Hi, we want a talking robot in next year's toy range: a humanoid with white armour and a dark visor for a face, with a strip of light in it, for children from about six. The child drives it over tables and hard floors by remote control, talks with it, and it should notice a hand held in front of its chest. It must turn on the spot and do at least 0.1 m/s. Its legs should swing as it goes while the body stays upright, because a statue on a trolley won't sell. The child poses the head, arms and hands, and they must stay put with a 20 g accessory in each hand.

Our contract manufacturer will build about 60,000 a year. It's a cheap toy, so parts and assembly time matter more than refinement. Standing with its arms down, it has to fit our window box, 360 mm high, 280 wide and 140 deep inside, and weigh less than 900 g. One charge should last an hour of play, and any USB-C lead should charge it (the plug's housing can be up to 12.35 x 6.5 mm). A parent must be able to change the battery, but a child mustn't reach it without a tool. No screws, switches or sockets should show from the front.

Children will be rough with it. Reckon with a push of 20 N at the end of any limb, and with somebody shoving the whole robot along the floor by hand. Ears, caps and any other trim that fingers can grip must survive a pull of 90 N. It has to pass EN 71-1 and EN 62115.

# The design

## What the child does to it

I size the drive for the full 0.9 kg, or 8.8 N. The rough cases are larger than the working ones:

- 20 N at the fingertips, 141 mm from the shoulder, gives 2.8 N m there.
- 20 N at the sole, 118 mm under the knee, gives 2.4 N m.
- A shove along the floor drives the wheels backwards through their gears.

## Rolling feet that look like steps

| Question | Chosen | Alternative | Why it loses |
|---|---|---|---|
| Travel | Wheels in both soles | Real steps | Standing on one foot, 45 mm off the middle, takes 8.8 N x 45 mm = 0.4 N m at the ankle or a shift of the whole body, with several more actuators |
| Motors | One in each boot | One in the trunk | It needs shafts through moving hips and knees, and a steering gear |
| Reduction | Worm and two spur stages | Spur gears only | They can run back, so the robot may roll off a sloping table |
| Leg | Thigh and link as a parallelogram | Stiff leg, hinged at the hip | At 10 degrees the boot tilts, and one end of its 77 mm wheelbase lifts by 13 mm |

## The drive in a boot

The train gives 18 x 26/12 x 28/12 = 91:1. At 10,500 rpm the 26 mm wheel does 0.157 m/s. A 130-size motor gives 0.7 mN m, so at 40% efficiency the wheel has 25 mN m, or 1.96 N at the tread.

Spinning on the spot is the hardest duty, because the front idlers must skid sideways. With the mass over the hips they carry 8.8 x 29/77 = 3.3 N. At a friction of 0.3 that makes 1.0 N x 77 mm, and each driven wheel, on a 105 mm track, must push with 0.73 N. The idlers are therefore hard plastic and only the driven wheels have soft tyres.

The worm's lead is a tenth of its pitch circumference, so it locks once friction exceeds about 0.1. A child who leans on the robot while shoving it could then strip teeth. The wheel runs free on its axle and is driven by a two-armed clutch in its notched rim. It should slip at about 85 mN m, above the drive's peak of 58 and below the estimated 145 at which teeth yield.

## Legs that shuffle under an upright body

The 41 mm thigh and a link 16 mm behind it keep the sole flat. A swing of 10 degrees moves each boot by 7 mm. Left alone, both thighs could lean the same way and the trunk would flop, so a rocker in the pelvis sends one thigh back as the other goes ahead.

The trunk's weight tries to deepen each stride: 0.47 kg above the knees gives 4.6 N x 41 mm = 189 N mm/rad, or 205 with both accessories. Two knee springs of 0.33 N/mm on 19 mm noses give 2 x 0.33 x 19² = 238.

The 20 N push at the sole puts 2,400/16 = 150 N into the link. Its acetal eye has 15 mm² of section, so it sees 10 MPa.

## Arms that stay where they are put

Servos would add cost and leads for poses that the child makes anyway. Rubber rings squeezed in the joints hold most axes; the shoulder's swing clicks every 15 degrees on a sprung ball.

| Axis | Needs, N mm (estimate) | Should hold, N mm (estimate) |
|---|---|---|
| Shoulder swing | 75 | 150 |
| Shoulder spread | up to 75 | 120 |
| Elbow | 42 | 120 |
| Wrist, fingers | 4 | 20, 10 |

These needs assume an accessory balanced at the grip; a long one loads wrist and fingers more. The neck turns about a vertical axis and carries no weight moment. Lugs, and at the thumb the palm's opening, end the travel of every posed joint, so there a push lands on plastic stops and not on the rings. At the shoulder that is 2.8 N m at about 9 mm, or 310 N.

## Trunk, power and leads

Chest front and rear clamp neck and shoulders between them. A waist band joins chest to pelvis: its flange lies under the belt's lip and its eyes go round the chest's lowest screws.

The 1 Ah cell slides in from the back behind a hooked door with one captive M2 screw. Switch, USB-C socket and speaker are in the back too. The socket's recess is 12.8 x 6.7 mm. An infrared sender and receiver are to sit behind the chest badge, with a black baffle between them; the boards are drawn bare, so the two aren't in the model yet.

Motor leads run down through windows in hip and thigh, and the face's leads through the hollow neck. The arms have none.

## Pieces and how they are made

At 60,000 a year moulds pay for themselves, so nearly every shape is an injection moulding. Shells are split into halves that draw straight, apart from side pins in the boots, with 3 degrees of draft on their faces and 0.7 on bosses. Most walls are 1.4 to 1.8 mm.

| Pieces | Material | Process |
|---|---|---|
| Shells, battery door, hands, soles, waist, neck, shoulder hubs, elbow links, sensor baffle, hard trim, wheels, idlers | ABS | Injection moulding |
| Visor, badge, light bar, chest lens | PC | Injection moulding |
| Ear rings with antennae; tyres | TPU; TPE | Injection moulding |
| Worm, middle gear, clutch, gear cases, links, hip mounts, sleeve, click wheels, detent cages | Acetal | Injection moulding; the hip mounts' stud seats are drilled |
| Worm gear, axle gear, hip rocker | PA6 | Injection moulding |
| Axles, knuckle pins, link studs | Steel C10C | Cold heading, knurling, zinc |
| Hip pins | Steel 23MnB4 | Cold heading, knurling, zinc |
| Detent and knee springs | Stainless steel 304 | Coiling |
| Four circuit boards | FR4 | Etching, reflow |

Acetal and nylon alternate along the gear train, so no gear meshes with its own material. Motors, cell, speaker, microphone, socket, switch, rubber rings, balls and plain pins are bought. So are the 66 tapping screws, in only two sizes.

## Building and opening it

1. Close the gear cases, then add wheel and clutch.
2. Close the thighs, then the shins round them, and add the soles.
3. Close hands, forearms and upper arms; build the head round its neck.
4. Press both legs into the hip sleeve.
5. Lay the chest front face down, fit its boards and the front pelvis, then legs, arms and head. Plug in, screw on the back and the rear pelvis, and fit cell and door.

Gears, hips and knees are greased; clutches and rubber rings go in dry. For repair the rear pelvis comes off first, then the back. The legs are pressed together and are replaced as a pair.

## Check against the brief

| Target | Verdict |
|---|---|
| 360 x 280 x 140 mm | Met: 320 x 242 x 120 |
| Under 900 g | Met by estimate: 750 g |
| 0.1 m/s | Met by calculation: 0.157 |
| Turn on the spot | Met by calculation: 0.73 N needed, 1.96 available; each driven wheel carries 2.75 N and must also hold half of the idlers' 1.0 N sideways, so its soft tyre needs a friction of only 0.32 |
| Swinging legs, upright body | Geometry met; spring balance to be tested |
| Poses with 20 g | To be tested |
| One hour of play | To be tested: 1 Ah at an estimated 0.8 A gives 1.25 h |
| Any USB-C lead | Fit of the largest plug not shown: it has only 0.1 mm to spare above and below, and the socket's board can shift by 0.15 on its screws, so the recess must be higher or the board located more closely; charging, which works only while the robot is switched off, to be tested |
| Battery behind a tool | Met: one captive screw |
| Clean front | Met with the arms down; a raised arm or a palm turned forward shows its screws. Question to the buyer: is that enough, or are ten plugs in the arms' screw wells worth their cost? |
| 20 N on limbs | To be tested, shoulder stops first |
| Shoving along the floor | To be tested |
| 90 N on trim | Missed by calculation at the knee pads; the rest to be tested |
| Remote control, speech, sensing a hand | To be tested; the remote itself isn't designed yet |
| EN 71-1, EN 62115 | To be tested |
| Cheap at 60,000 a year | Not costed; moulds, parts and assembly time must be worked out before release |

These are the weak spots; clutch, elbows and supply stay open:

- **Clutch:** friction and tolerances may spread its slip from 60 to 135 mN m, which nearly touches both limits. The slip must be measured on moulded clutches, and their 1.4 mm arms or the motors' 0.9 A limit reset to keep it clear of both.
- **Floor clearance:** the soles clear the floor by 2.3 mm, and play and tyre squash take 1.1 of that. It is a robot for hard floors only.
- **Elbows:** grease on their rings would let the forearms sink, so it must be kept away from where the arms are built.
- **Supply:** the peak of 2.9 A leaves little under the 3 A rating of cell and plugs, and exceeds the 2 A of the resettable fuse. How long a warm fuse bears it must be worked out, and the motors' limit lowered if that is too short.

## Knee pads that tear off, and no remote

- **Knee pads:** under a central pull of 90 N the lips of their tabs may reach 39 MPa, close to the yield of ABS, and a pull at one edge loads them more. At the lower edge it levers the 28 mm pad on its upper one, 16 mm from the lower lip, which then takes 90 x 28/16 = 158 N instead of 45, or 39 x 158/45 = 137 MPa, so the lips must be thicker, and both they and the thigh's wall that holds them worked out for 90 N at the pad's edge.
- **Remote:** it must be designed, with its link to the main board, before driving can be tested.

The model that follows has neither yet, and both hold up its release.

design.py (build123d, millimetres) builds the pieces and their assembly, and ends with product, the parts list, where each made piece names the folder of its shop programs. Its other words: bodies: what moves as one, the first standing still; joins: how the copies of a body hold; joints: a tree, each at 0 in the pose drawn; holds_by: the pair that keeps a setting, or hand, or load; stops: copies that meet at the end of a range; loops: pins that close a linkage; couples: gears, screws, belts and cables; followers: pushed along until they touch; rolls: how it runs on the floor; springs: their two ends; cables: drawn only; order: each copy with the way it comes from, and how far; show: about six seconds of the product at work; along: threaded on before the wire is fixed; yearly: how many are made in a year; spec: the ratings, loads, sizes and flows of such a product; turn: leaves its place by turning; drives: what moves each axis; tools: tool points with their payload. Part 1 of 4:

FILE: design.py
import math
from bisect import bisect
from functools import cache
from itertools import accumulate
from typing import NamedTuple

from build123d import *

#
# Every moulding is drawn as it lies in its mould: pulled along z, and mostly parted at z = 0.
# Head, trunk and arms: x to the robot's left, y up, z to the front.  Legs: x to the rear, y up, z outward.
# Limbs are drawn for the left side; the right ones are their mirror images.
# Pivots, stops and links are sized for a child's push of 20 N at the end of a limb, ears and caps for a pull of 90 N.

FRONT, REAR, OUTER, INNER = 1, -1, 1, -1
WALL = 1.8
RIB = 1.2
PLAY = 0.3  # on the diameter of a moulded pivot
DRAFT, PIN_DRAFT = 3, 0.7  # degrees: shells; bosses and ribs
FAR = 50  # beyond the crown of every shell
BOSS, TUBE, SEAT = 5.4, 8.6, 1.6  # a screw's boss, the tube round its well, the floor under its head


class Screw(NamedTuple):
    """A pan-head tapping screw, its holes and the well for its head. It engages two diameters or more."""
    d: float
    long: float
    pilot: float
    clear: float
    well: float


LONG, SHORT = Screw(2.6, 8, 2.05, 2.9, 5.3), Screw(2.2, 6, 1.75, 2.5, 4.7)


class Form(NamedTuple):
    """A sculpted half body. A row is (place along it, near edge, far edge, depth from the parting)."""
    rows: tuple
    cut: tuple = (0.55, 0.55)  # share of half the width and of the depth that a corner facet takes; four if the corners differ
    soft: float = 0.3  # share of each facet that is rounded off
    smooth: bool = True  # False leaves a crease at each row
    along: str = "y"
    crown: float = 0.03
    slant: float = 0  # the far edge is shallower by this share
    splay: float = 0  # degrees by which the parting leans inward
    flat: float = 0.33  # share of the crown that is level


class Moulding(NamedTuple):
    """A moulded piece by the steel that forms it."""
    skin: Part  # the cavity's side
    room: Part = None  # what the core takes out of it
    sunk: tuple = ()  # wells that pins of the cavity take out
    drawn: tuple = ()  # (what a slide takes out, the way it draws)


def centred(*rows):
    return tuple((at, -half, half, deep) for at, half, deep in rows)


# ---- Head, about the axis of its ears
HEAD_Z, HEAD_AHEAD = 292, 3  # its parting lies a little ahead of the neck
HEAD_RIM = [(0, 27.3), (21, 26.6), (34.5, 15), (34.5, -17), (22, -28.4), (0, -28.6)]  # the right half of each outline
HEAD_LEVELS = {
    FRONT: [(0, HEAD_RIM), (11, [(0, 25.6), (21, 24.9), (34, 14), (34, -16.4), (21.5, -28), (0, -28.2)]),
            (23, [(0, 22.4), (21.5, 21.8), (33, 12), (33, -14.5), (19, -27.4), (0, -27.6)]),
            (31.5, [(0, 17.7), (22.3, 17.5), (31.5, 9.9), (31.5, -11.9), (17.7, -23.5), (0, -23.6)])],
    REAR: [(0, HEAD_RIM), (14, [(0, 25.8), (19.8, 25), (32.2, 13.5), (32.2, -14.6), (19, -27.3), (0, -27.6)]),
           (21.5, [(0, 22), (16.8, 21.3), (26.5, 11), (26.5, -11), (15.5, -21.5), (0, -22)]),
           (27, [(0, 14.6), (12.5, 14.2), (19.5, 7.5), (19.5, -8), (12, -14), (0, -14.4)])]}
CREST_HALF, CREST_H = 13.5, 0.7
CHIN_GROOVES = (-11.6, -9, 9, 11.6)
CHEEK_SEAM = 3.5  # height of the line from the face's rim to each ear
HEAD_VENTS = (-6, -1.5, 3, 7.5)
HEAD_SCREWS = [(x * way, y, 15, 9) for x, y in ((19.5, 15.5), (17, -17.5)) for way in (1, -1)]
HEAD_FLOOR = -25.4  # inside, where the neck's flange lies
EAR_SEAT, EAR_D, EAR_T, EAR_CAP_D, ANTENNA_TOP = 37, 29, 4.2, 17, 26
EAR_TAB, EAR_NECK, EAR_TAB_T = 12, 7, 3
BEZEL = [(21.6, 16), (30, 9), (30, -11), (17, -22)]
VISOR_OPENING = [(10, 11.3), (12.6, 14.1), (20.8, 14.1), (28.2, 8.1), (28.2, -10), (18.5, -16), (11.5, -16), (9.8, -17.2)]
VISOR_CROWN = [(20.5, 10.6), (27.2, 6.6), (27.2, -9.3), (18, -15.1)]
FACE_FLOOR, VISOR_T, VISOR_TOP, BEZEL_TOP = 27, 1.4, 30.2, 32.3
BEZEL_BOSSES, BEZEL_BOSS_D, BEZEL_FOOT = [(0, 13.6), (0, -19.6)], 4.4, 24.6
BAR_L, BAR_H, BAR_Y = 38.6, 2.7, 1.5
FACE_BOARD, FACE_BOARD_Z, FACE_SCREW_X = (56, 14), 21, 24.5
BOARD_T = 1.6

# ---- Neck, at heights from the floor
NECK_RANGE = 45
NECK_POST, NECK_WAIST, NECK_FLANGE, NECK_BORE = 21, 17, 20.6, 6.5
COLLAR_D, COLLAR_TOP, COLLAR_HOLE = 34, 258.6, 18.6
COLLAR_KEY = 3
DECK, DECK_T, NECK_END = 252, 4, 242.3
SHANK_SEAT = 13.5  # bore of the seats of neck and shoulder hubs

# ---- Trunk, at heights from the floor
CHEST = {FRONT: Form(centred((170, 31, 22.5), (193, 36.5, 28.5), (204, 40, 32.6), (216, 44.5, 35.8), (228, 46, 36.8), (241, 44, 35.8), (252, 39, 32), (257, 35.5, 23), (262.5, 31.5, 11)), (0.36, 0.56), 0.2, crown=0.09, flat=0.4),
         REAR: Form(centred((170, 31, 22.5), (193, 36.5, 28.5), (204, 40, 31.5), (216, 44.5, 32), (228, 46, 32.3), (241, 44, 32), (252, 39, 31), (257, 35.5, 23), (262.5, 31.5, 11)), (0.3, 0.55), 0.22)}
CHEST_HEM = [(23.1, 192.8), (28.3, 195.2), (33.8, 204.2), (37.1, 206.9), (62, 206.9)]
NECK_TROUGH = [(17.3, DECK), (22, 256), (28.5, 264), (28.5, 270)]
SOCKET = Form(((28, 222, 257, 35.5), (38, 220, 257, 30.5), (46, 220, 256.3, 24), (53, 222.8, 255.2, 17), (60, 225.5, 253.9, 14.2)), (0.62, 0.62), 1 / 3, along="x", crown=0.1)
SOCKET_EDGE = [(30.5, 243.5), (33, 249.5), (40, 260), (63, 260), (63, 217), (51, 219), (41, 229.5)]
CHEST_LINE = [(9, 218), (21.6, 218), (26, 213.5), (48, 212)]
CHEST_SLASH = [(11.3, 226.2), (14, 226.2), (26.4, 237), (26.4, 240.8)]
CHEST_DIMPLE = (7, 230.5, 234.5)
CHEST_SCREWS = [(x * way, y, meet, 9) for x, y, meet in ((24, 245.5, 19), (40, 223.5, 9), (29.5, 209.5, 15)) for way in (1, -1)]
WAIST_WINGS = {FRONT: 21, REAR: 24.5}  # inner edges of the wings that rise inside the chest
WAIST_FOOT, WAIST_FLANGE, WAIST_WALL = 177.3, 184.2, 2.3  # its lower edge, the underside of its flange
WAIST_SLEEVE = (12.9, 20)  # closes each rear wing's eye
BADGE_Y, BADGE_PROUD = 213.5, 2.8
BADGE = [(7.6, 15.5), (10, 13), (10, -13), (7.6, -15.5)]
BADGE_PITCH, BADGE_LIGHT = 3.5, 2.8
BADGE_LIGHTS = [(-1, 1.5), (1, 1.5), (0, 0.5), (-1, -0.5), (1, -0.5), (0, -1.5)]
LENS, BAFFLE_WALL, SENSOR_Y = (13.6, 14.4), 1.1, 11.2  # the infrared sender lies so far above the badge's middle, the receiver below
CHEST_BOARD, CHEST_BOARD_Z, CHEST_SCREW_X = (38, 30), 24, 15.3
MAIN_BOARD, MAIN_BOARD_Y, MAIN_BOARD_Z, MAIN_SCREWS = (66, 30), 226, 14, [(-29.5, 229), (29.5, 229)]
PORT_BOARD, PORT_BOARD_Y, PORT_BOARD_Z, PORT_SCREWS = (64, 24), 228, -22.7, [(-26.5, 235.5), (26.5, 235.5)]
SWITCH_AT, USB_AT, MIC_AT, MIC_Z = (-25.5, 223), (25.5, 223), (15.4, 245.4), -28.6
USB_SHELL = (8.94, 3.26, 7.5)  # upright USB type C receptacle
USB_MOUTH = PORT_BOARD_Z - USB_SHELL[2]
SPEAKER_D, SPEAKER_Y, SPEAKER_Z = 36, 229, -28.8
CELL, CELL_Y, CELL_Z, CELL_PLUG, CELL_PAD = (30, 8, 42), 203.4, -22, (13.5, 7.8, 4.8), (7, 6.5, 9.5)
CELL_POLES = {"red": 2, "black": 0, "white": -2}  # across the plug
DOOR_HALF, DOOR_LOW, DOOR_HIGH, DOOR_Z, DOOR_FLOOR, DOOR_SEAT = 23.4, 197.9, 209.3, -26.6, -28.6, 1.2
DOOR_AT, DOOR_SCREW, INSERT, RETAINER, RETAINER_ROOM = (-19.5, CELL_Y), Screw(2, 8, 2.3, 2.4, 4.5), (3, 4), (4.2, 0.5), 2.2  # M2, captive, in a brass insert
DOOR_WINDOW, DOOR_HOOK = (17.7, 23.2, 8.8), (21.2, 24.7, 5)  # from, to and width: the window passes the harness's plug and takes the hook
BELT = Form(centred((175.3, 39.3, 30), (184, 38.8, 29.7), (189.5, 36.8, 28.6)), (0.28, 0.52), 0.2, False)
BELT_NOTCH, BELT_JOINT = (8, 184.3), 32
PELVIS = {side: Form(centred((142.5, 17, 14 + back / 2), (148, 18.9, 21 + back), (179, 19.3, 22.5 + back)), (0.22, 0.25), 0.3, False)
          for side, back in ((FRONT, 0), (REAR, 4))}
APRON = Form(centred((141, 13.6, 19), (143.5, 13.9, 22.4), (175.8, 16.6, 32.8), (178.6, 15.6, 30.9)), (0.2, 0.12), 0.15, False, crown=0.01)
KEEL = Form(centred((139, 9.5, 10), (147, 13, 18), (152, 13.2, 18.2)), (0.3, 0.3), 0.2, False)
PELVIS_SCREWS = [(x * way, y, 11, 8.5) for x, y in ((5.5, 151), (8, 173.6)) for way in (1, -1)]

# ---- Shoulder, about the spread pivot
SHOULDER = (79, 239.7)
SWING_RANGE, SPREAD_RANGE = (-45, 150), (0, 45)
SOCKET_END = 60
DRUM_R, DRUM_HALF, HUB_DISC_R = 13.5, 12.5, 13
SWING_LUG, SWING_LUG_X, SWING_LUG_R = 60, (48.2, 52.6), 11.6  # the lug on the hub's shank that limits the swing
SPREAD_LUG, SPREAD_LUG_R, SPREAD_LUG_HALF = (30, 48), 17, 8  # the lug on the drum's rim that limits the spread
CLICK_R, CLICKS, CLICK_DEEP, CLICK_X, CLICK_T, CLICK_HUB = 11, 24, 0.5, 45.3, 4.6, 2.3
KEY_D, KEY_FLAT = 11, 4.3
BALL_D, SPRING_D, SPRING_WIRE, SPRING_FITTED, SPRING_FREE = 4, 4, 0.65, 9, 12.2
CAGE_D, CAGE_FACE, CAGE_L = 6.6, 11.25, 9.5  # the cage that keeps ball and spring in the chest

# ---- Arm: the armour about the spread pivot, the forearm about the elbow, the hand about the wrist
UPPER_TILT, FORE_TILT, WRIST_TILT, UPPER_L, FORE_L, WRIST_OUT = 18, 8, 2, 30, 76.3, 1.3
ELBOW_RANGE, WRIST_RANGE, GRIP_RANGE = 60, 90, 30
ARMOUR = Form(((-28, -17.5, 18.4, 20.5), (-15, -19.5, 19.3, 22), (0, -19.5, 19.8, 23.3), (10, -17.5, 18.3, 22.3), (17, -14, 14.5, 18.8), (21.3, -8, 8, 11)), (0.42, 0.42, 0.6, 0.5), 1 / 3, crown=0.04)
ARMOUR_HEM = [(-26, -21.5), (-14, -23), (-4, -18.5), (7.4, -12.5), (15, -17.5), (26, -23.5)]
ARMOUR_CHEEK, CHEEK_PROUD = [(-26, -18.5), (-14, -20), (-5, -14.5), (7.5, -5), (10, 3), (9, 26), (-26, 26)], 1.1
ARMOUR_BOSS = Form(((-13, 14, 20.2, 5), (-4, 14, 21.4, 10.5), (6, 12, 20.9, 11.5), (13, 11, 18.7, 8), (16, 10, 16.4, 4)), (0.3, 0.1, 0.5, 0.4), 1 / 3)
ARMOUR_SLOT, SLOT_HALF = [(-30, -12), (-8, -12), (4.6, 8), (4.6, 30), (-30, 30)], 15.8
UPPER_ARM = Form(centred((-28.6, 15.6, 17.4), (-8, 16, 18.4)), (0.5, 0.5), 0.3, False)
UPPER_BAND, BAND_PROUD = [(-20, -25), (2, -24.5), (8, -22), (20, -22), (20, -32), (-20, -32)], 0.7
ARMOUR_SLASH = [(15.2, -9), (17, -11), (16.8, -2), (15.6, 7), (13.2, 13.5), (11.8, 12.6), (14, 6.5), (15.2, -2)]
ARMOUR_SCREWS = [(0, 0, 2, 19), (10.7, -15.3, 3)]
PATCH, PATCH_DEEP, PATCH_FOOT = [(-7.8, 1), (-7.4, 0.2), (-6.6, -0.1), (2.8, 0.5), (3.7, 0.9), (4, 1.8), (4.2, 18), (-7.6, 18)], 1, 16.5
BARREL_R, BARREL_HALF, ELBOW_SOCKET_R, ELBOW_STEM = 12.5, 12, 14.3, (13, 8.6, 24)
ELBOW_SEAT, ELBOW_LUG = 8.7, 3.6  # bore of the elbow's seats, half the width of its lug
WRIST_SEAT, WRIST_RING, WRIST_FLANGE_R, WRIST_LUG = 10.7, 2.1, 7, 2  # bore of the wrist's seat, place of its friction ring, its flange, half its lug
FOREARM = Form(((-81, -12.6, 14.2, 14.2), (-67, -18.5, 21.3, 20.8), (-59, -20.3, 23, 22.3), (-46, -21.3, 23, 22.8), (-32, -20.3, 21.5, 21.5), (-20, -18.3, 19.4, 18.4), (-11, -17.4, 20.8, 10.5), (-3, -16.4, 20.6, 5)), (0.55, 0.55), 0.27)
FORE_NOTCH = [(-28, -11.5), (-16.5, -11.5), (-13.4, -19.5), (5, -20), (13.4, -12), (16.8, -6.5), (17.4, -2.4), (30, -2.4)]
UPPER_CUFF, CUFF_PROUD = [(-28, -26), (8, -28), (14, -19), (30, -15.5), (30, 2), (-28, 2)], 1.5
WRIST_CUFF = [(-28, -65), (14, -67), (21, -60), (30, -59), (30, -86), (-28, -86)]
FORE_CORE = Form(centred((-30, 12.5, 13.4), (-14, 12, 8), (-6.8, 11.6, 6.9)), (0.4, 0.45), 0.3, False)
FORE_SCREWS = [(0, -33.5, 11, 8), (0, -59, 11, 9)]
PALM, PALM_WALL = Form(centred((-16.4, 11, 6.7), (-8, 11, 6.4), (-0.4, 9.8, 5.7)), (0.18, 0.3), 0.3, False), 1.5
PALM_SCREW = (0, -15.8, 0.4, 5)
WRIST_DISC = (24, 1.7)
KNUCKLE, KNUCKLE_R, FORK_HALF, HAND_HALF, HAND_PIN = 22.3, 5.6, 7, 11, 3
FINGER_BACK = [(-5.6, 0), (-5.2, 3), (-3.4, 7.4), (3, 10.8), (11, 12), (19.5, 12.2), (21.6, 11.6), (21.8, 9.6)]  # inward of the knuckle, below it
FINGER_FRONT = [(21.4, 8.2), (19.5, 7.9), (11, 7.7), (6.2, 6.2)]
FINGER_SLITS, FINGER_LUG = (-5.4, 0, 5.4), [(-2.6, 4.2), (2.6, 4.2), (0.8, 8), (-0.8, 8)]
THUMB_AT, THUMB_W = (-5.4, -5.8), 4.4
TINY_SEAT, KNUCKLE_RING, KNUCKLE_PIN_L = 5.4, 4.6, 20  # bore of the friction rings' seats in the hand, place of the knuckle's
THUMB = [(0, 2.4), (8, 2.4), (14, 2.4), (18.5, 1.4), (21.6, -2.4), (20.6, -4.8), (18.2, -4.4), (15.5, -1.6), (9, -2.4), (0, -2.4)]

# ---- Leg: shin and boot from the floor, the thigh about the knee
LEG_X, KNEE_Z, THIGH_L, LINK_X, STRIDE = 45.2, 120, 41, 16, 10
SHIN_SPLAY, THIGH_SPLAY = 1.6, 8.7
MOUNT_X, MOUNT_IN, MOUNT_OUT, MOUNT_FLANGE, MOUNT_HALF = 16.1, 9, 20.25, 2.4, 5.2
HIP_PIN, HIP_JOURNAL, HIP_PIN_HEAD, HIP_PIN_END, SLEEVE_D = (5, 44), 6, (8.6, 2), 44.5, 9.2
LINK_STUD, LINK_STUD_X, STUD_SEAT, LINK_PIN, LINK_W, LINK_T, LINK_Z = (5, 31), 8.2, 4.9, (5, 28), 5, 3.6, -8.6
PIN_PLAY, KNURL_BITE = 0.15, 0.08  # on the diameter: a greased bore on a steel pin, a bore for a knurl
MOUNT_PEG = (4, 6.2, 2.2)  # its diameter, root and tip: it clocks the mount in the sleeve
PLUG_WAY = (5.2, 11.6, 5.4)  # behind the hip's axis, from, to and height: it passes a JST PH plug of 5.8 x 4.5
ROCKER_AHEAD, ROCKER_ARM, ROCKER_BALL, ROCKER_T, ROCKER_PIVOT = 12.5, 26.3, 6, 3.8, 4.4
# Each knee spring gives 2 N and 0.33 N/mm on a nose 19 under the knee. Through the rocker the two oppose each other with 238 N mm/rad,
# which outweighs the 190 with which the body would sink into a stride, and their 75 N mm keep all pivots of the parallelograms on one flank.
KNEE_SPRING_D, KNEE_SPRING_WIRE, KNEE_SPRING_FITTED, KNEE_SPRING_FREE = 5, 0.4, 15, 21
NOSE_ARM, NOSE_HALF, KNEE_SPRING_Z, CRADLE_L = 19, 1.8, -2.2, 10.4
THIGH = Form(((0.5, -17.4, 19, 18.6), (15, -20, 22.6, 18.4), (28, -20.5, 23.4, 16.9), (41, -18, 23.4, 15.1), (50, -12.5, 20.6, 12.8), (53.2, -7.5, 11, 9.5)),
             (0.46, 0.45, 0.4, 0.4), 0.3, splay=THIGH_SPLAY)
THIGH_PANEL = [(-7, 21), (0, 18.5), (8, 21), (11, 35), (8, 46), (-5, 46), (-10, 35)]
THIGH_SCREWS = [(-8.5, 30.5, 1), (-6.6, -7, 1.8, 6.6)]
KNEE_R, TONGUE_HALF, CHEEK_HALF, KNEE_BORE, KNEE_EYE = 14.3, 9.5, 23, 9.15, 12
HOLLOW_AT, LEAD_X = (10.3, 10), 7.2  # corner of the hollow behind the knee, where the link comes out; the leads' channel in the tongue
GUSSET_X, GUSSET_T, GUSSET_TOP, GUSSET_FOOT = 9.2, 0.9, (14, -3), (32, -22)  # in the thigh's inner half: its middle, its thickness, and (y, z) of its slope's ends
KNEE_LUG, KNEE_LUG_HALF = [(5, 6.6), (18.6, 6.2), (22.9, 2.4), (23.4, -8), (21, -18), (5, -18)], 16.4  # it carries the link's pin
PAD = Form(((0.3, -19.5, -16.9, 8.7), (1.6, -20.8, -17, 9.9), (25.8, -22.9, -19.1, 8.7), (27.3, -22.5, -19.2, 8.1), (28, -21.6, -19.3, 6.9)),
           (0.9, 0.26, 0.4, 0.06), 0.2, False, crown=0.01, splay=THIGH_SPLAY)
PAD_TAB, PAD_TAB_T = (13, 21), 2.6
SHIN = Form(((34, -14, 30, 24.5), (58, -19, 31, 27.3), (70, -21.5, 32, 28.3), (85, -22.5, 30, 26.8), (100, -21.5, 26, 24.3), (108, -19, 22, 21.5), (113, -14, 16, 16)), (0.62, 0.48, 0.6, 0.5), 0.27, splay=SHIN_SPLAY)
SHIN_GUARD = Form(((38, -19, 2, 14), (50, -23.5, 2, 21), (65, -26, 2, 22.3), (85, -28.3, 2, 20), (101, -28.8, 2, 15.6), (106, -23, 2, 12)), (0.5, 0.3, 0.2, 0.2), 0.2, splay=SHIN_SPLAY)
CALF_PANEL = [(-4, 72), (2, 66), (14, 66), (19, 73), (18, 90), (13, 97), (1, 97), (-4, 90)]
SHIN_TAB = (5.5, 49, 70)
SHIN_SCREWS = [(0, KNEE_Z, -2, 19), (-14.5, 81, 9), (-62, 13, 12), (33, 32, 14)]
BOOT_EDGE = 3.4
BOOT = Form(((-71.5, -6, 22, 13), (-67.5, -6, 24.5, 20), (-59, -6, 28, 26.3), (-45, -6, 34, 30.3), (-27, -6, 42, 31.3), (0, -6, 46, 31.3), (28, -6, 44, 31), (39, -6, 34, 29.3), (44.5, -6, 25, 24), (47, -6, 18, 16)),
            (0.1, 0.05, 0.3, 0.25), 0.2, along="x", crown=0.01, slant=0.09, splay=SHIN_SPLAY)
WELT_TOP, WELT_PROUD = 7.5, 0.7
INSTEP = Form(((-46, 22, 37.5, 11.3), (-24, 22, 51.5, 14.4), (-14, 22, 52.5, 14.6)), (0.1, 0.1, 0.22, 0.16), 0.15, False, along="x", splay=SHIN_SPLAY)
TOE_NUB = [(-54, 29), (-44, 33), (-44, 35.6), (-53, 32.2)]
ANKLE, ANKLE_D, ANKLE_HALF, ANKLE_TILT, RING_W, RING_T, ANKLE_WELL = (5, 38.5), 41, 31.6, 9, 3.5, 3, 2.8
SOLE_LOW, SOLE_T, SOLE_TOP = 2.3, 1.5, 6.5  # play and the tyre's give lower its inner edge by 1.1
SOLE = [(-68.2, 0), (-68, 11), (-64, 18.4), (-56, 24), (-43, 27.4), (-25, 28.2), (27, 28), (37.5, 26.4), (42.4, 19), (43.6, 0)]
SOLE_SCREWS = [(x, z) for x in (-32, 14) for z in (-23.6, 23.6)]

# ---- Wheel drive, in the boot: worm, two spur stages, 91 to 1
MODULE, BACKLASH, SHIFT = 0.5, 0.05, 0.3
WORM_WHEEL, PINION, MIDDLE_WHEEL, AXLE_WHEEL, WORM_R, WORM_L = 18, 12, 26, 28, 2.5, 9.5
WHEEL_D, RIM_D, WHEEL_W, WHEEL_Z, TYRE_RIB, AXLE = 26, 21, 8, 7.4, 0.6, (3, 30)
IDLER_AT, IDLER_D = (-48, 8), 16
# The wheel runs free on its axle and is driven through a slip clutch, which lets go at about 0.085 N m: the drive's peak is 0.058, and the axle gear's teeth yield at 0.145.
NOTCHES, NOTCH_R, NOTCH_DEEP, NOTCH_FLANK = 12, 7.9, 0.6, 20  # the clutch runs dry, and its leading arm would wedge on a steeper flank
CLUTCH_R, CLUTCH_ARM, CLUTCH_Z, HUB_D, AXLE_END = 7.6, (1.4, 5.5), 0.4, 6.4, 6  # outside and section of its arms; from the wheel's middle, its hub's face and the axle's end
CLUTCH_STEM, CLUTCH_FILLET, CLUTCH_TIP = 2.4, 1, 3  # the arms' stem, their roots, and how far they run past their noses
CLUTCH_CUP, CLUTCH_LAP = HUB_D + 0.6, 2  # bore and depth of the cup by which it reaches over the wheel's hub
AXLE_AT = (29, WHEEL_D / 2)
MIDDLE_AT = (AXLE_AT[0] - 8, AXLE_AT[1] + 6)
WORM_GEAR_AT = (MIDDLE_AT[0] - MODULE * (PINION + MIDDLE_WHEEL) / 2, MIDDLE_AT[1])
MOTOR_AT = (WORM_GEAR_AT[0] - MODULE * WORM_WHEEL / 2 - WORM_R, 26.5)
MOTOR_D, MOTOR_FLATS, MOTOR_L = 20.1, 15.1, 25  # 130 size
CASE_Z, CASE_HALF, CASE_WALL, PIN_D, GEAR_PIN_L = -7.3, 9.3, 1.4, 2, 16
CASE_ROOM = [(0.6, 13), (14, 11.5), (22.5, 6.6), (26, 5), (32, 5), (37, 10), (37, 16.5), (28.4, 24.9), (24, 26.7), (16.5, 26.7), (16.5, 24.8), (0.6, 24.8)]
CASE_OUTLINE = [(-0.8, 11.8), (13.5, 10.1), (21.9, 5.3), (25.7, 3.6), (32.6, 3.6), (38.4, 9.4), (38.4, 17.1), (29.2, 26.1), (24.3, 28.1), (16.2, 28.1), (16.2, 53.1), (-7.2, 53.1), (-7.2, 24.9), (-0.8, 22)]
CASE_SCREWS, CASE_EARS, EAR_HALF = [(-5.4, 19.2), (20.6, 32.5)], [(-11, 46), (20, 47)], 1.4
CASE_PROP = (8, 16)  # a post of the outer shell props the case against the wheel's load
MOTOR_SHAFT, MOTOR_BOARD, MOTOR_SOCKET = 9, (17, 9, 1), (5.9, 4.5, 6)  # the board on its tabs carries the capacitor and a JST PH socket


# ---- Shapes that the pieces are built from
def tan(degrees):
    return math.tan(math.radians(degrees))


def polar(radius, degrees, about=(0, 0)):
    return about[0] + radius * math.cos(math.radians(degrees)), about[1] + radius * math.sin(math.radians(degrees))


def rect(x0, x1, y0, y1):
    return [(x0, y0), (x1, y0), (x1, y1), (x0, y1)]


def both(half):
    """An outline from its right half."""
    return [*half, *((-x, y) for x, y in reversed(half) if x)]


def paired(*shapes):
    """Each shape with its mirror image across the middle."""
    return [s for shape in shapes for s in (shape, shape.mirror(Plane.YZ))]


def grown(points, by):
    """An outline moved outward."""
    after = [*points[1:], points[0]]
    turn = math.copysign(1, sum(a[0] * b[1] - a[1] * b[0] for a, b in zip(points, after)))
    outs = [Vector(b[1] - a[1], a[0] - b[0]).normalized() * turn for a, b in zip(points, after)]
    return [tuple(Vector(p) + (m + n) * (by / (1 + m.dot(n))))[:2] for p, m, n in zip(points, [outs[-1], *outs], outs)]


def sector(radius, start, end):
    return [(0, 0), *(polar(radius, start + (end - start) * k / 2) for k in range(3))]


def ribbon(line, wide):
    """The outline of a stroke along a line that runs left to right."""
    return [(x, y - wide / 2) for x, y in line] + [(x, y + wide / 2) for x, y in reversed(line)]


def faceted(rings):
    sides = ([low[k - 1], low[k], high[k], high[k - 1]] for low, high in zip(rings, rings[1:]) for k in range(len(low)))
    return Solid(Shell([Face(Wire.make_polygon(f)) for f in (rings[0], rings[-1], *sides)])).fix()


def block(points, z0, z1, draft=PIN_DRAFT):
    """An outline at z0 extruded to z1, narrowing by the draft."""
    return faceted([[Vector(*p, z0) for p in points], [Vector(*p, z1) for p in grown(points, -abs(z1 - z0) * tan(draft))]])


def slab(points, half, draft=1):
    """An outline on the parting extruded both ways, narrowing by the draft."""
    return faceted([[Vector(*p, z) for p in grown(points, -abs(z) * tan(draft))] for z in (-half, 0, half)])


def post(at, d, z0, z1, draft=PIN_DRAFT):
    """A round post, d across at z0, narrowing toward z1 by the draft."""
    foot, high = Plane((*at[:2], z0), (1, 0, 0), (0, 0, z1 - z0)), abs(z1 - z0)
    return Solid.make_cone(d / 2, d / 2 - high * tan(draft), high, foot) if draft else Solid.make_cylinder(d / 2, high, foot)


def turned(profile, axis="z", at=(0, 0, 0)):
    """A profile of (radius, place along the axis) revolved; it closes on the axis unless it is a ring."""
    way, out = {"x": (Vector(1, 0, 0), Vector(0, 1, 0)), "y": (Vector(0, 1, 0), Vector(1, 0, 0)), "z": (Vector(0, 0, 1), Vector(1, 0, 0))}[axis]
    return Solid.revolve(Face(Wire.make_polygon([Vector(at) + out * r + way * h for r, h in profile])), 360, Axis(at, way))


def rod(d, start, end, axis, at=(0, 0, 0)):
    return turned([(0, start), (d / 2, start), (d / 2, end), (0, end)], axis, at)


def softened(points, soft):
    """A curve along a row of corners, each rounded off."""
    poles = [points[0]]
    for before, corner, after in zip(points, points[1:], points[2:]):
        poles += [corner + (before - corner) * soft, corner, corner + (after - corner) * soft]
    spans = len(poles) - 2
    return Edge.make_bspline([*poles, points[-1]], [0] * 3 + list(range(spans + 1)) + [spans] * 3, 3)


def stack(levels, side=1, soft=0.15):
    """A loft along z through symmetric outlines, each given as (height, right half)."""
    halves = [[softened([Vector(way * x, y, side * z) for x, y in half][::way], soft) for way in (1, -1)] for z, half in levels]
    return Solid.make_loft([Wire(pair) for pair in halves], ruled=True)


def flowing(rows, steps=12):
    """Close rows on a curve that passes through the given ones and never overshoots them."""
    spans = [math.hypot(b[0] - a[0], max(abs(v - u) for u, v in zip(a[1:], b[1:]))) for a, b in zip(rows, rows[1:])]
    rates = [[(v - u) / s for u, v in zip(a, b)] for a, b, s in zip(rows, rows[1:], spans)]
    slopes = [rates[0], *([2 * p * q / (p + q) if p * q > 0 else 0 for p, q in zip(a, b)] for a, b in zip(rates, rates[1:])), rates[-1]]
    return [[(1 + 2 * t) * (1 - t) ** 2 * a + t * (1 - t) ** 2 * s * p + t * t * (3 - 2 * t) * b + t * t * (t - 1) * s * q
             for a, b, p, q in zip(rows[k], rows[k + 1], slopes[k], slopes[k + 1])]
            for k, s in enumerate(spans) for t in (i / steps for i in range(steps))] + [list(rows[-1])]


def between(rows, marks, mark):
    k = min(max(bisect(marks, mark) - 1, 0), len(rows) - 2)
    t = min(max((mark - marks[k]) / (marks[k + 1] - marks[k]), 0), 1)
    return [u + (v - u) * t for u, v in zip(rows[k], rows[k + 1])]


def laid(form, wall):
    """The rows of the surface that lies a wall's thickness inside a form (outside, if negative)."""
    rows = flowing(form.rows) if form.smooth else form.rows
    marks = [r[0] for r in rows]
    first, last = marks[0] + wall, marks[-1] - wall
    places = [first + (last - first) * k / 120 for k in range(121)] if form.smooth else [first, *(m for m in marks[1:-1] if first + 0.3 < m < last - 0.3), last]
    most, least = (max, min) if wall > 0 else (min, max)
    out = []
    for at in places:
        near = [(between(rows, marks, at + wall * math.sin(k * math.pi / 16)), wall * math.cos(k * math.pi / 16)) for k in range(-7, 8)]
        out.append([at, most(r[1] + w for r, w in near), least(r[2] - w for r, w in near), least(r[3] - w for r, w in near)])
    if not form.smooth:
        return out
    run = [0, *accumulate(math.dist(a, b) for a, b in zip(out, out[1:]))]
    count = min(max(round(run[-1] / 5), 8), 16)
    return [between(out, run, run[-1] * k / count) for k in range(count + 1)]


@cache
def body(form, side, wall=0):
    """A form lofted on one side of the parting and drafted all round; with a wall, the room in it. A skirt reaches past the parting."""
    rows, lean = laid(form, wall), tan(DRAFT)
    skirt = 1 + (0.137 * sum(form.rows[0]) + 0.31 * wall) % 1  # no two skirts end in one plane
    first, last = rows[0][0], rows[-1][0]
    a_wide, a_deep, b_wide, b_deep = (form.cut * 2)[:4]
    sections = []
    for at, a, b, deep in rows:
        near, far = deep * (1 - form.crown), deep * (1 - form.crown - form.slant)
        start, end = a + (b - a) / 2 * a_wide, b - (b - a) / 2 * b_wide
        crown = [(start + (end - start) * t, deep * (1 - form.slant * t)) for t in ((1 - form.flat) / 2, (1 + form.flat) / 2)]
        corners = [(a - skirt * lean, -skirt), (a + lean * near * (1 - a_deep), near * (1 - a_deep)), (start, near), *crown,
                   (end, far), (b - lean * far * (1 - b_deep), far * (1 - b_deep)), (b + skirt * lean, -skirt)]
        tip = lean * (first + last - 2 * at) / (last - first)
        placed = [((u, at + v * tip) if form.along == "y" else (at + v * tip, u), v) for u, v in corners]
        points = [Vector(x, y, side * v - y * tan(form.splay)) for (x, y), v in placed]
        sections.append(Wire([softened(points, form.soft), Edge.make_line(points[-1], points[0])]))
    return Solid.make_loft(sections, ruled=not form.smooth)


def column(points, side, draft=2, start=-9):
    """An outline on the parting, raised past the crown."""
    return block(grown(points, -start * tan(draft)), side * start, side * FAR, draft)


def raised(form, side, points, by):
    """A panel that stands proud of a form."""
    return body(form, side, -by) & column(points, side)


def engraved(form, side, points, deep=0.45):
    """What a panel line or a shallow field takes out of a form."""
    return column(points, side, 0) - body(form, side, deep)


def parting(splay=0):
    return Plane((0, 0, 0), (1, 0, 0), (0, tan(splay), 1))


def keep(side):
    return Keep.TOP if side > 0 else Keep.BOTTOM


def boss(at, top, d=BOSS):
    """A boss that stands from the wall on the side of its top."""
    return post(at, d, top, math.copysign(FAR, top), -PIN_DRAFT)


def seat(at, d, mouth, floor, lead=0.3):
    """The bore for a knurled pin, with its lead-in."""
    r, way = (d - KNURL_BITE) / 2, math.copysign(1, mouth - floor)
    return turned([(0, floor), (r, floor), (r, mouth - way * lead), (r + lead + 0.1, mouth + way * 0.1), (0, mouth + way * 0.1)], "z", (*at[:2], 0))


def pilot(at, top, deep, screw=SHORT):
    way = math.copysign(1, top)
    return post(at, screw.pilot, top - way * 0.5, top + way * deep, 0.6)


def well(at, floor, way=-1, thick=SEAT, screw=LONG):
    """A screw's clearance hole through the floor that ends at that height, and the well for its head."""
    under, mouth, hole, head = floor + way * thick, way * FAR, screw.clear / 2, screw.well / 2
    return turned([(0, floor), (hole, floor), (hole, under), (head, under), (head + abs(mouth - under) * tan(PIN_DRAFT), mouth), (0, mouth)], "z", (*at[:2], 0))


def screwed(skin, room, screws, side, splay=0, sunk=(), drawn=(), screw=LONG):
    """A half shell with its screws, each (x, y, height at which the halves meet[, depth of the pilot]).
    The front or outer half has the bosses; the other has tubes, whose tips reach over and centre on them."""
    seams = [-s[1] * tan(splay) for s in screws]
    with BuildPart() as hollow:
        add(room)
        if side > 0:
            add([post(s, TUBE + 0.1, z - 3, s[2] + 1.3) for s, z in zip(screws, seams)])
            add([post(s, BOSS, s[2], FAR, -PIN_DRAFT) for s in screws], mode=Mode.SUBTRACT)
            add([post(s, screw.pilot, s[2] - 0.5, s[2] + (s[3:] or [7.2])[0], 0.6) for s in screws])
        else:
            add([post(s, TUBE - 0.1, z + 3, -FAR, -1.1) for s, z in zip(screws, seams)], mode=Mode.SUBTRACT)
    if side > 0:
        return Moulding(skin, hollow.part, tuple(sunk), tuple(drawn))
    with BuildPart() as outer:
        add(skin)
        add([post(s, TUBE - 0.4, z - 1.5, s[2] + 1) for s, z in zip(screws, seams)])
        add([post(s, BOSS + 0.2, s[2], s[2] + 1.5, -4) for s in screws], mode=Mode.SUBTRACT)
    return Moulding(outer.part, hollow.part, (*(well(s, s[2], screw=screw) for s in screws), *sunk), tuple(drawn))


@cache
def moulded(tool):
    with BuildPart() as piece:
        add(tool.skin)
        for hollow in ([tool.room] if tool.room else [], list(tool.sunk), [shape for shape, way in tool.drawn]):
            if hollow:
                add(hollow, mode=Mode.SUBTRACT)
    return piece.part


def other_hand(piece, across=Plane.YZ):
    with BuildPart() as mirrored:
        mirror(piece, about=across)
    return mirrored.part


# ---- Head
def head_body(side, wall=0):
    levels = [(z, grown(both(half), -wall * (1.05 + z / 120))[:len(half)]) for z, half in HEAD_LEVELS[side]]
    levels = [(z, [(0, half[0][1]), *half[1:-1], (0, half[-1][1])]) for z, half in levels]
    if wall > 0:
        levels[0] = (-1, levels[0][1])
    return stack(levels, side)


def ear_boss(wall=0):
    return turned([(0, 24), (19 - wall, 24), (18.6 - wall, 31.5 - wall / 4), (17.4 - wall, 34.6 - wall / 2), (EAR_D / 2 + 0.4 - wall / 2, EAR_SEAT - 1.2 * wall - 0.3), (0, EAR_SEAT - 0.9 * wall)], "x")


@cache
def head_tool(side):
    crown = HEAD_LEVELS[side][-1][0]
    with BuildPart() as skin:
        add(head_body(side))
        add(head_body(side, -CREST_H) & block(rect(-CREST_HALF, CREST_HALF, 10, 32), -side, side * (crown - 0.6), 2))
        add(paired(ear_boss()))
        split(bisect_by=Plane.XY, keep=keep(side))
        if side == FRONT:
            add([block(rect(x - 0.45, x + 0.45, -26.8, -24.1), 20, 36, 0) - head_body(side, 0.35) for x in CHIN_GROOVES], mode=Mode.SUBTRACT)
            add(paired(block(rect(30.6, 36, CHEEK_SEAM - 0.4, CHEEK_SEAM + 0.4), 19.5, crown - 0.8, -0.6) - head_body(side, 0.35)), mode=Mode.SUBTRACT)
            add(block(grown(both(BEZEL), 0.12), FACE_FLOOR, crown + 1, -1), mode=Mode.SUBTRACT)  # seat of visor and bezel
            add([post(at, BEZEL_BOSS_D + 0.3, BEZEL_FOOT, FACE_FLOOR + 1, -1) for at in BEZEL_BOSSES], mode=Mode.SUBTRACT)
    with BuildPart() as room:
        add(head_body(side, WALL))
        add(paired(ear_boss(WALL)))
        split(bisect_by=Plane.XY.offset(side * ((FACE_FLOOR if side == FRONT else crown) - WALL)), keep=keep(-side))
        add(block(rect(-13.5, 13.5, -33, HEAD_FLOOR), -side * 2, side * FAR, -PIN_DRAFT), mode=Mode.SUBTRACT)  # floor under the neck's flange
        add(block(rect(-NECK_WAIST / 2 - 0.25, NECK_WAIST / 2 + 0.25, -31, -23), -side * 3, side * (NECK_WAIST / 2 + 0.1 - side * HEAD_AHEAD)))  # notch for the neck
        add(paired(block(rect(31, 39, -EAR_NECK / 2 - 0.1, EAR_NECK / 2 + 0.1), -side * 3, side * (EAR_TAB_T / 2 + 0.1), 0)))
        add(paired(block(rect(NECK_FLANGE / 2 + 0.25, 13.2, -27, -19), -side * 2.5, side * FAR, -0.6)), mode=Mode.SUBTRACT)  # ribs that tie that floor to the screws
        if side == FRONT:
            posts = [(way * FACE_SCREW_X, BAR_Y) for way in (1, -1)]
            add([boss(at, FACE_BOARD_Z) for at in posts] + [boss(at, BEZEL_FOOT - SEAT, 7.2) for at in BEZEL_BOSSES], mode=Mode.SUBTRACT)
            add([pilot(at, FACE_BOARD_Z, 5) for at in posts] + [post(at, SHORT.clear, 20, BEZEL_FOOT + 0.5, 0) for at in BEZEL_BOSSES])
            add(block(rect(-BAR_L / 2, BAR_L / 2, BAR_Y - 1.6, BAR_Y + 1.6), 22, FACE_FLOOR + 1))  # the floor is the baffle of the face lights
        else:
            add([block(rect(x - 0.65, x + 0.65, -27, -16), -NECK_FLANGE / 2 - HEAD_AHEAD - 0.25, -FAR, -0.6) for x in (-7.2, -2.4, 2.4, 7.2)], mode=Mode.SUBTRACT)  # ribs behind the flange
            add([block(rect(-10, 10, y - 0.8, y + 0.8), 5 - crown, -2 - crown) for y in HEAD_VENTS])
    return screwed(skin.part, room.part, HEAD_SCREWS, side)


def make_head_front():
    return moulded(head_tool(FRONT))


def make_head_rear():
    return moulded(head_tool(REAR))


def light_slot(more, z0, z1):
    return block(rect(-BAR_L / 2 - more, BAR_L / 2 + more, BAR_Y - BAR_H / 2 - more, BAR_Y + BAR_H / 2 + more), z0, z1, 0)


@cache
def bezel_tool():
    """From its back, which lies on the visor's rim."""
    high, foot = BEZEL_TOP - FACE_FLOOR - VISOR_T, BEZEL_FOOT - FACE_FLOOR - VISOR_T
    with BuildPart() as bezel:
        add(block(grown(both(BEZEL), -0.28), 0, high, 2))  # room round it for the scar of the gate
        add(block(both(VISOR_OPENING), 0, high + 1, -4), mode=Mode.SUBTRACT)
        add([post(at, BEZEL_BOSS_D, 0, foot, 0.7) for at in BEZEL_BOSSES])
    return Moulding(bezel.part, Part([post(at, SHORT.pilot, foot - 1, foot + 5.2, 0.6) for at in BEZEL_BOSSES]))


def make_bezel():
    return moulded(bezel_tool())


@cache
def visor_tool():
    """From its back, which lies on the floor of the face."""
    high = VISOR_TOP - FACE_FLOOR
    with BuildPart() as skin:
        add(block(grown(both(BEZEL), -0.4), 0, VISOR_T, 0))
        add(block(both(VISOR_CROWN), VISOR_T, high, 30))
        add([post(at, BEZEL_BOSS_D + 0.3, -1, high, 0) for at in BEZEL_BOSSES], mode=Mode.SUBTRACT)
        add([block(rect(-2.2, 2.2, y, y + math.copysign(4, y)), -1, high, 0) for x, y in BEZEL_BOSSES], mode=Mode.SUBTRACT)
    with BuildPart() as room:
        add(block(grown(both(VISOR_CROWN), -0.4), -1, high - VISOR_T, 25))
        add(light_slot(0.08, 1, high + 1))
    return Moulding(skin.part, room.part)


def make_visor():
    return moulded(visor_tool())


def make_light_bar():
    """Its flange is caught between the floor of the face and the visor."""
    with BuildPart() as bar:
        with BuildSketch():
            with Locations((0, BAR_Y)):
                RectangleRounded(BAR_L + 4, BAR_H + 4, 1)
        extrude(amount=VISOR_TOP - FACE_FLOOR - VISOR_T - 0.05)
        add(light_slot(0, 0, VISOR_TOP - FACE_FLOOR + 0.1))
        add(light_slot(-0.6, 0, 1.2), mode=Mode.SUBTRACT)
    return bar.part


@cache
def ear_ring_tool():
    """From its seat on the head, z outward."""
    r, hollow = EAR_D / 2, EAR_CAP_D / 2 + 0.5
    with BuildPart() as ring:
        with BuildSketch(Plane.XZ):
            with BuildLine():
                Polyline((hollow + 0.3, EAR_T - 0.8), (hollow, 1.2), (0, 1.2), (0, 0), (r, 0), (r - 0.1, 1.4))
                ThreePointArc((r - 0.1, 1.4), (r - 1.2, 3.3), (r - 3.6, EAR_T))
                ThreePointArc((r - 3.6, EAR_T), (hollow + 0.9, EAR_T - 0.15), (hollow + 0.3, EAR_T - 0.8))
            make_face()
        revolve(axis=Axis.Z)
        with BuildSketch() as antenna:
            Polygon((-3.2, r - 2), (3.2, r - 2), (2, ANTENNA_TOP), (-2, ANTENNA_TOP), align=None)
            fillet(antenna.vertices().group_by(Axis.Y)[-1], 1.7)
        extrude(amount=2.6, taper=6)
        with BuildSketch():
            Rectangle(EAR_TAB_T + 0.2, EAR_TAB + 0.2)
        extrude(amount=2, mode=Mode.SUBTRACT)
    return Moulding(ring.part, turned([(hollow + 1.5, -1), (r - 1.4, -1), (r - 2, 1.8), (r - 3.4, 2.5), (hollow + 1.8, 2.3)]))


def make_ear_ring():
    return moulded(ear_ring_tool())


def make_ear_cap():
    """From the ring's seat, x outward. Its tab passes through the ring and is caught between the head's halves."""
    r, head, neck = EAR_CAP_D / 2, EAR_TAB / 2, EAR_NECK / 2
    with BuildPart() as cap:
        add(turned([(0, 1.2), (r, 1.35), (r - 0.1, 3), (r - 1, 3.7), (3.6, 4.3), (3.4, 4.6), (0, 4.7)], "x"))
        add(slab([(1.6, head), (0.05, head), (0.05, neck), (-2.05, neck), (-2.05, head), (-4.85, head), (-4.85, -head), (-2.05, -head), (-2.05, -neck), (0.05, -neck), (0.05, -head), (1.6, -head)], EAR_TAB_T / 2, 0))
    return cap.part


def o_ring_groove(middle, bore, cord, shank):
    """Corners of a groove in a turned profile that runs upward."""
    return [(shank / 2, middle - cord * 0.6), (bore / 2 + 0.15, middle - cord * 0.57), (bore / 2 + 0.15, middle + cord * 0.57), (shank / 2, middle + cord * 0.6)]


@cache
def neck_tool():
    """From the deck; its lug points along x."""
    top, under, floor, shank = COLLAR_TOP + 0.2 - DECK, HEAD_Z + HEAD_RIM[-1][1] - 0.15 - DECK, HEAD_Z + HEAD_FLOOR + 0.25 - DECK, SHANK_SEAT - PLAY
    end, flange, spigot = NECK_END - DECK, -DECK_T - 0.25, COLLAR_HOLE / 2 - 0.2
    with BuildPart() as neck:
        add(turned([(0, end - 0.1), (shank / 2, end), (shank / 2, flange - 1.8), (8.9, flange - 1.75), (8.9, flange - 0.05), (shank / 2, flange), *o_ring_groove(-DECK_T / 2, 10, 2, shank),
                    (shank / 2, top - 2.4), (spigot, top - 2.2), (spigot, top + 1), (0, top + 1)], "y"))
        lug = turned([(5, end), (8.8, end + 0.08), (8.8, flange - 1), (5, flange - 1)], "y")
        add(lug & block([(0, 0), polar(15, -(90 - NECK_RANGE)), polar(15, 90 - NECK_RANGE)], 0, -15, 0).moved(Rot(-90, 0, 0)))
        for side in (1, -1):
            add(block(rect(-NECK_POST / 2, NECK_POST / 2, top, under), 0, side * NECK_POST / 2, 1))
        corners = [e for e in neck.edges().filter_by(lambda e: abs(e.center().Z) > NECK_POST / 2 - 0.1 and abs(e.center().X) > NECK_POST / 2 - 1)]
        chamfer(corners, 2.5)
        add(slab(rect(spigot - 1, NECK_POST / 2 - 0.3, top - 2, top + 1), COLLAR_KEY / 2))  # key of the collar
        add(slab(rect(-NECK_WAIST / 2, NECK_WAIST / 2, under - 1, floor + 1), NECK_WAIST / 2))
        add(slab(rect(-NECK_FLANGE / 2, NECK_FLANGE / 2, floor, floor + 2), NECK_FLANGE / 2, 0.8))
    core = turned([(0, end - 1), (NECK_BORE / 2, end - 1), (NECK_BORE / 2 + 0.25, top), (6.2, top + 2), (6.8, 40), (0, 40)], "y")
    return Moulding(neck.part, drawn=((core, "+Y"),))


def make_neck():
    return moulded(neck_tool())


@cache
def collar_tool():
    """From the deck, z up."""
    def dome(r, high, bulge, top):
        with BuildPart() as solid:
            with BuildSketch(Plane.XZ):
                with BuildLine():
                    Polyline((top, high), (0, high), (0, 0), (r, 0))
                    ThreePointArc((r, 0), bulge, (top, high))
                make_face()
            revolve(axis=Axis.Z)
        return solid.part

    r, high = COLLAR_D / 2, COLLAR_TOP - DECK
    keyway = block(rect(-COLLAR_KEY / 2 - 0.1, COLLAR_KEY / 2 + 0.1, 5, NECK_POST / 2 - 0.1), 2, high + 0.5, 0)
    return Moulding(dome(r, high, (r - 1.2, 3.8), r - 4), dome(r - 2.4, high - 2.3, (r - 3.2, 2.6), r - 5.2) + post((0, 0), COLLAR_HOLE, 1, high + 1, 0) + keyway)


def make_collar():
    return moulded(collar_tool())


# ---- Trunk
def badge_outline(more=0):
    return grown([(x, BADGE_Y + y) for x, y in both(BADGE)], more)


def badge_light(x, y, more=0):
    half = BADGE_LIGHT / 2 + more
    return rect(x * BADGE_PITCH - half, x * BADGE_PITCH + half, BADGE_Y + y * BADGE_PITCH - half, BADGE_Y + y * BADGE_PITCH + half)


def door_outline(more=0, half=DOOR_HALF):
    return grown(both([(half - 1.5, DOOR_LOW), (half, DOOR_LOW + 1.5), (half, DOOR_HIGH - 1.5), (half - 1.5, DOOR_HIGH)]), more)


def around(at, wide, high):
    return rect(at[0] - wide / 2, at[0] + wide / 2, at[1] - high / 2, at[1] + high / 2)


DETENT_AT = (CLICK_X - CLICK_T / 2, SHOULDER[1])
BALL_Z = CLICK_R - CLICK_DEEP + BALL_D / 2
BADGE_FOOT = CHEST_BOARD_Z + BOARD_T
CELL_END = CELL_Z + CELL[2]
DOOR_BACK = DOOR_Z + 1.4  # the inner face of the door's seat
INSERT_Z = DOOR_Z + RETAINER_ROOM

def shoulder_ribs(side):
    """The hub's inner bearing; in front the swing's stop and the detent's tube; behind, the rib that keeps the click wheel on."""
    y, back, (inner, outer) = SHOULDER[1], CLICK_X - CLICK_T - CLICK_HUB - 0.15, SWING_LUG_X
    ribs = [block(rect(CLICK_X + 0.4, CLICK_X + 1.8, y - 22, y + 19), -side * 3, side * FAR, -0.6)]
    if side == FRONT:
        way = block(sector(2 * FAR, 90 + SWING_RANGE[0] - SWING_LUG / 2 - 0.3, 190), -CLICK_X, -SOCKET_END, 0).moved(Pos(0, y) * Rot(0, -90, 0))
        stop = block(rect(inner + 0.6, outer - 0.5, y - 20, y + 12), -7.5, FAR, -0.6)
        webs = [boss(polar(4, 218, DETENT_AT), 16.5, 4.6), block(rect(CLICK_X + 1, inner + 1, y - 2.6, y + 2.6), SWING_LUG_R + 0.6, FAR, -0.6)]  # they leave no fin of steel beside the tube
        ribs += [stop - way, boss(DETENT_AT, CAGE_FACE + 0.4, CAGE_D + 2.8), *webs]
    else:
        ribs.append(block(rect(back - 1.6, back - 0.1, y - 4, y + 4), 3, -FAR, -0.6))
    return ribs


@cache
def chest_skin(side):
    form = CHEST[side]
    with BuildPart() as skin:
        add(body(form, side))
        if side == FRONT:
            half, low, high = CHEST_DIMPLE
            add([*paired(engraved(form, side, CHEST_SLASH)), engraved(form, side, rect(-half, half, low, high))], mode=Mode.SUBTRACT)
        add(paired(engraved(form, side, ribbon(CHEST_LINE if side == FRONT else [(35, 213), CHEST_LINE[-1]], 0.9))), mode=Mode.SUBTRACT)
        add(paired(body(SOCKET, side) & column(SOCKET_EDGE, side)))
        add([column(both([*CHEST_HEM, (62, 160)]), side, -3.2), column(both(NECK_TROUGH), side, -0.7)], mode=Mode.SUBTRACT)
        split(bisect_by=Plane.XY, keep=keep(side))
        if side == REAR:
            add([block(door_outline(0.1), DOOR_Z, -FAR, -1), block(around(SWITCH_AT, 9, 6.5), -29.2, -FAR, -20), block(around(USB_AT, 12.8, 6.7), USB_MOUTH + 0.1, -FAR, -10)], mode=Mode.SUBTRACT)
    return skin.part


@cache
def chest_tool(side):
    skin, y, sunk = chest_skin(side), SHOULDER[1], []
    with BuildPart() as room:
        add(body(CHEST[side], side, WALL))
        add(paired(body(SOCKET, side, WALL + 0.2) & column(grown(SOCKET_EDGE, -WALL), side)))
        add(column(grown(both(NECK_TROUGH), WALL), side, -0.7), mode=Mode.SUBTRACT)
        add(block(rect(-10.5, 10.5, DECK - DECK_T, DECK), -side * 3, side * FAR, -0.6), mode=Mode.SUBTRACT)  # the neck's bearing
        add(paired(*shoulder_ribs(side)), mode=Mode.SUBTRACT)
        add([*paired(rod(SHANK_SEAT, CLICK_X, SOCKET_END + 1, "x", (0, y, 0))), rod(SHANK_SEAT, DECK - DECK_T - 1, DECK + 1, "y")])
        if side == FRONT:
            stop = [(6.9, NECK_END - 0.1), (10.4, NECK_END - 0.1), (10.4, DECK - 2), (9.5, DECK - 2), (9.5, DECK - DECK_T - 2.5), (6.9, DECK - DECK_T - 2.5)]
            add(paired(block(stop, -3, FAR, -0.6)), mode=Mode.SUBTRACT)  # the neck's stops
            posts = [(way * CHEST_SCREW_X, BADGE_Y) for way in (1, -1)]
            add([boss(at, BADGE_FOOT) for at in posts] + [boss(at, MAIN_BOARD_Z) for at in MAIN_SCREWS], mode=Mode.SUBTRACT)
            add(paired(block(rect(10.3, 11.5, BADGE_Y - 11, BADGE_Y + 11), BADGE_FOOT + 1.2, FAR, -0.6)), mode=Mode.SUBTRACT)  # the badge's flange bears on these
            add([pilot(at, BADGE_FOOT, 6) for at in posts] + [pilot(at, MAIN_BOARD_Z, 14) for at in MAIN_SCREWS])
            add(block(badge_outline(0.15), BADGE_FOOT, FAR, 1))
            add(paired(post(DETENT_AT, BALL_D + 0.45, CLICK_R, BALL_Z + BALL_D / 2 + SPRING_FITTED, 0.6), post(DETENT_AT, CAGE_D - 0.1, CAGE_FACE, CAGE_FACE + CAGE_L, 0.6),
                       post(DETENT_AT, CAGE_D + 0.5, -4, CAGE_FACE + 0.45, 0.6)))  # seats of the detent's spring and cage, and the way to them
        else:
            bay, speaker = around((0, CELL_Y), CELL[0] + 1, CELL[1] + 0.8), (0, SPEAKER_Y)
            add(block(grown(bay, 1.72), 4, -FAR, -0.6), mode=Mode.SUBTRACT)
            add([block(door_outline(1.5), DOOR_BACK, -FAR, -0.6), block(around(SWITCH_AT, 12, 9.5), -27.8, -FAR, -20), block(around(USB_AT, 15.6, 9.4), USB_MOUTH + 1.5, -FAR, -10)], mode=Mode.SUBTRACT)
            add([boss(DOOR_AT, INSERT_Z + INSERT[1] + 2.6, 7.2)] + [boss(at, PORT_BOARD_Z) for at in PORT_SCREWS], mode=Mode.SUBTRACT)
            add(block(rect(*DOOR_WINDOW[:2], CELL_Y - DOOR_WINDOW[2] / 2, CELL_Y + DOOR_WINDOW[2] / 2), DOOR_Z - 0.5, DOOR_BACK + 1, -1))
            add([boss(speaker, SPEAKER_Z + 2.5, SPEAKER_D + 2.8), boss(MIC_AT, MIC_Z + 2.5, 8.4), block(around((MIC_AT[0] + 4, MIC_AT[1]), 5, 5.6), MIC_Z + 2.4, -FAR, -0.6)], mode=Mode.SUBTRACT)
            add([post(speaker, SPEAKER_D + 0.4, -20, SPEAKER_Z), post(speaker, SPEAKER_D - 4.8, -20, SPEAKER_Z - 1.2), post(MIC_AT, 6.15, -20, MIC_Z, 0.3), post(MIC_AT, 1.6, -20, -FAR, 0)])
            add([block(around((0, SPEAKER_Y + k * 4.2), 2 * math.sqrt(14.5 ** 2 - (k * 4.2) ** 2), 2.1), -28, -34) for k in range(-3, 4)])  # grille
            add([block(around(SWITCH_AT, 5, 2.5), -25, -34, 0), block(around(USB_AT, 9.6, 3.9), -25, -34)] + [pilot(at, PORT_BOARD_Z, 6) for at in PORT_SCREWS])  # USB type C
            skin = skin + block(grown(bay, 1.6), -1.5, CELL_END + 1.4, 0.6)
            sunk = [block(bay, CELL_END, -FAR, -0.6), block(around((0, CELL_Y), 8, 5), CELL_END + 1.4, CELL_END - 1, 0),
                    block(rect(14, DOOR_WINDOW[0] + 0.5, CELL_Y - 3, CELL_Y + 3), DOOR_Z + 2.4, DOOR_Z - 0.5, -4),  # way of the cell's leads
                    post(DOOR_AT, RETAINER[0] + 0.5, INSERT_Z, DOOR_Z - 1, -1), post(DOOR_AT, INSERT[0], INSERT_Z + INSERT[1], INSERT_Z - 0.5, 0),
                    post(DOOR_AT, DOOR_SCREW.pilot, INSERT_Z + INSERT[1] + 1.3, INSERT_Z, 0)]
    return screwed(skin, room.part, CHEST_SCREWS, side, sunk=sunk)


def make_chest_front():
    return moulded(chest_tool(FRONT))


def make_chest_rear():
    return moulded(chest_tool(REAR))


def make_detent_cage():
    """From its face. Its lip keeps the ball, which stands only 0.08 further out while no click wheel is there."""
    r, bore = CAGE_D / 2, BALL_D / 2 + 0.12
    with BuildPart() as cage:
        with BuildSketch(Plane.XZ):
            Polygon((1.8, 0), (r, 0), (r - (CAGE_L - 0.4) * tan(0.6), CAGE_L - 0.4), (r - 0.3, CAGE_L), (bore + 0.09, CAGE_L), (bore, 0.75), (1.8, 0.3), align=None)
        revolve(axis=Axis.Z)
    return cage.part


@cache
def waist_tool(side):
    """It ties chest and pelvis together: its flange lies under the belt's lip all round, its foot on the belt's floor, and its closed eyes go round the chest's lowest screws."""
    at, wing, (sleeve, long) = CHEST_SCREWS[-2][:2], WAIST_WINGS[side], WAIST_SLEEVE
    outline = [(46, WAIST_FOOT), (46, 212.8), (41.4, 212.8), (35.5, 219), (wing, 219), (wing, 196.8)]
    with BuildPart() as skin:
        add(body(CHEST[side], side, WALL + 0.2))
        add(column(both(outline), side, 3.2), mode=Mode.INTERSECT)
        add(body(BELT, side, WALL + 0.15) & column(rect(-45, 45, WAIST_FLANGE, 195), side, 0.6))
        if side == REAR:
            add(paired(post(at, sleeve, 0.5, -long) & body(CHEST[side], side, WALL + 0.6)))
        split(bisect_by=Plane.XY, keep=keep(side))
    with BuildPart() as room:
        add(body(CHEST[side], side, WALL + 0.2 + WAIST_WALL))
        if side == FRONT:
            add(paired(post(at, BOSS + 1.2, 10, FAR), post(at, TUBE + 0.1, 5, CHEST_SCREWS[-2][2] + 1.3)))
        else:
            add(paired(post(at, sleeve + 0.1, 3, -FAR, -PIN_DRAFT), block(around((at[0] + 9, at[1]), 10, 3.4), 2.5, -FAR, -0.6)), mode=Mode.SUBTRACT)
    return Moulding(skin.part, room.part, tuple(paired(post(at, TUBE + 0.4, 0, -FAR, -1.1))) if side == REAR else ())


def make_waist_front():
    return moulded(waist_tool(FRONT))


def make_waist_rear():
    return moulded(waist_tool(REAR))
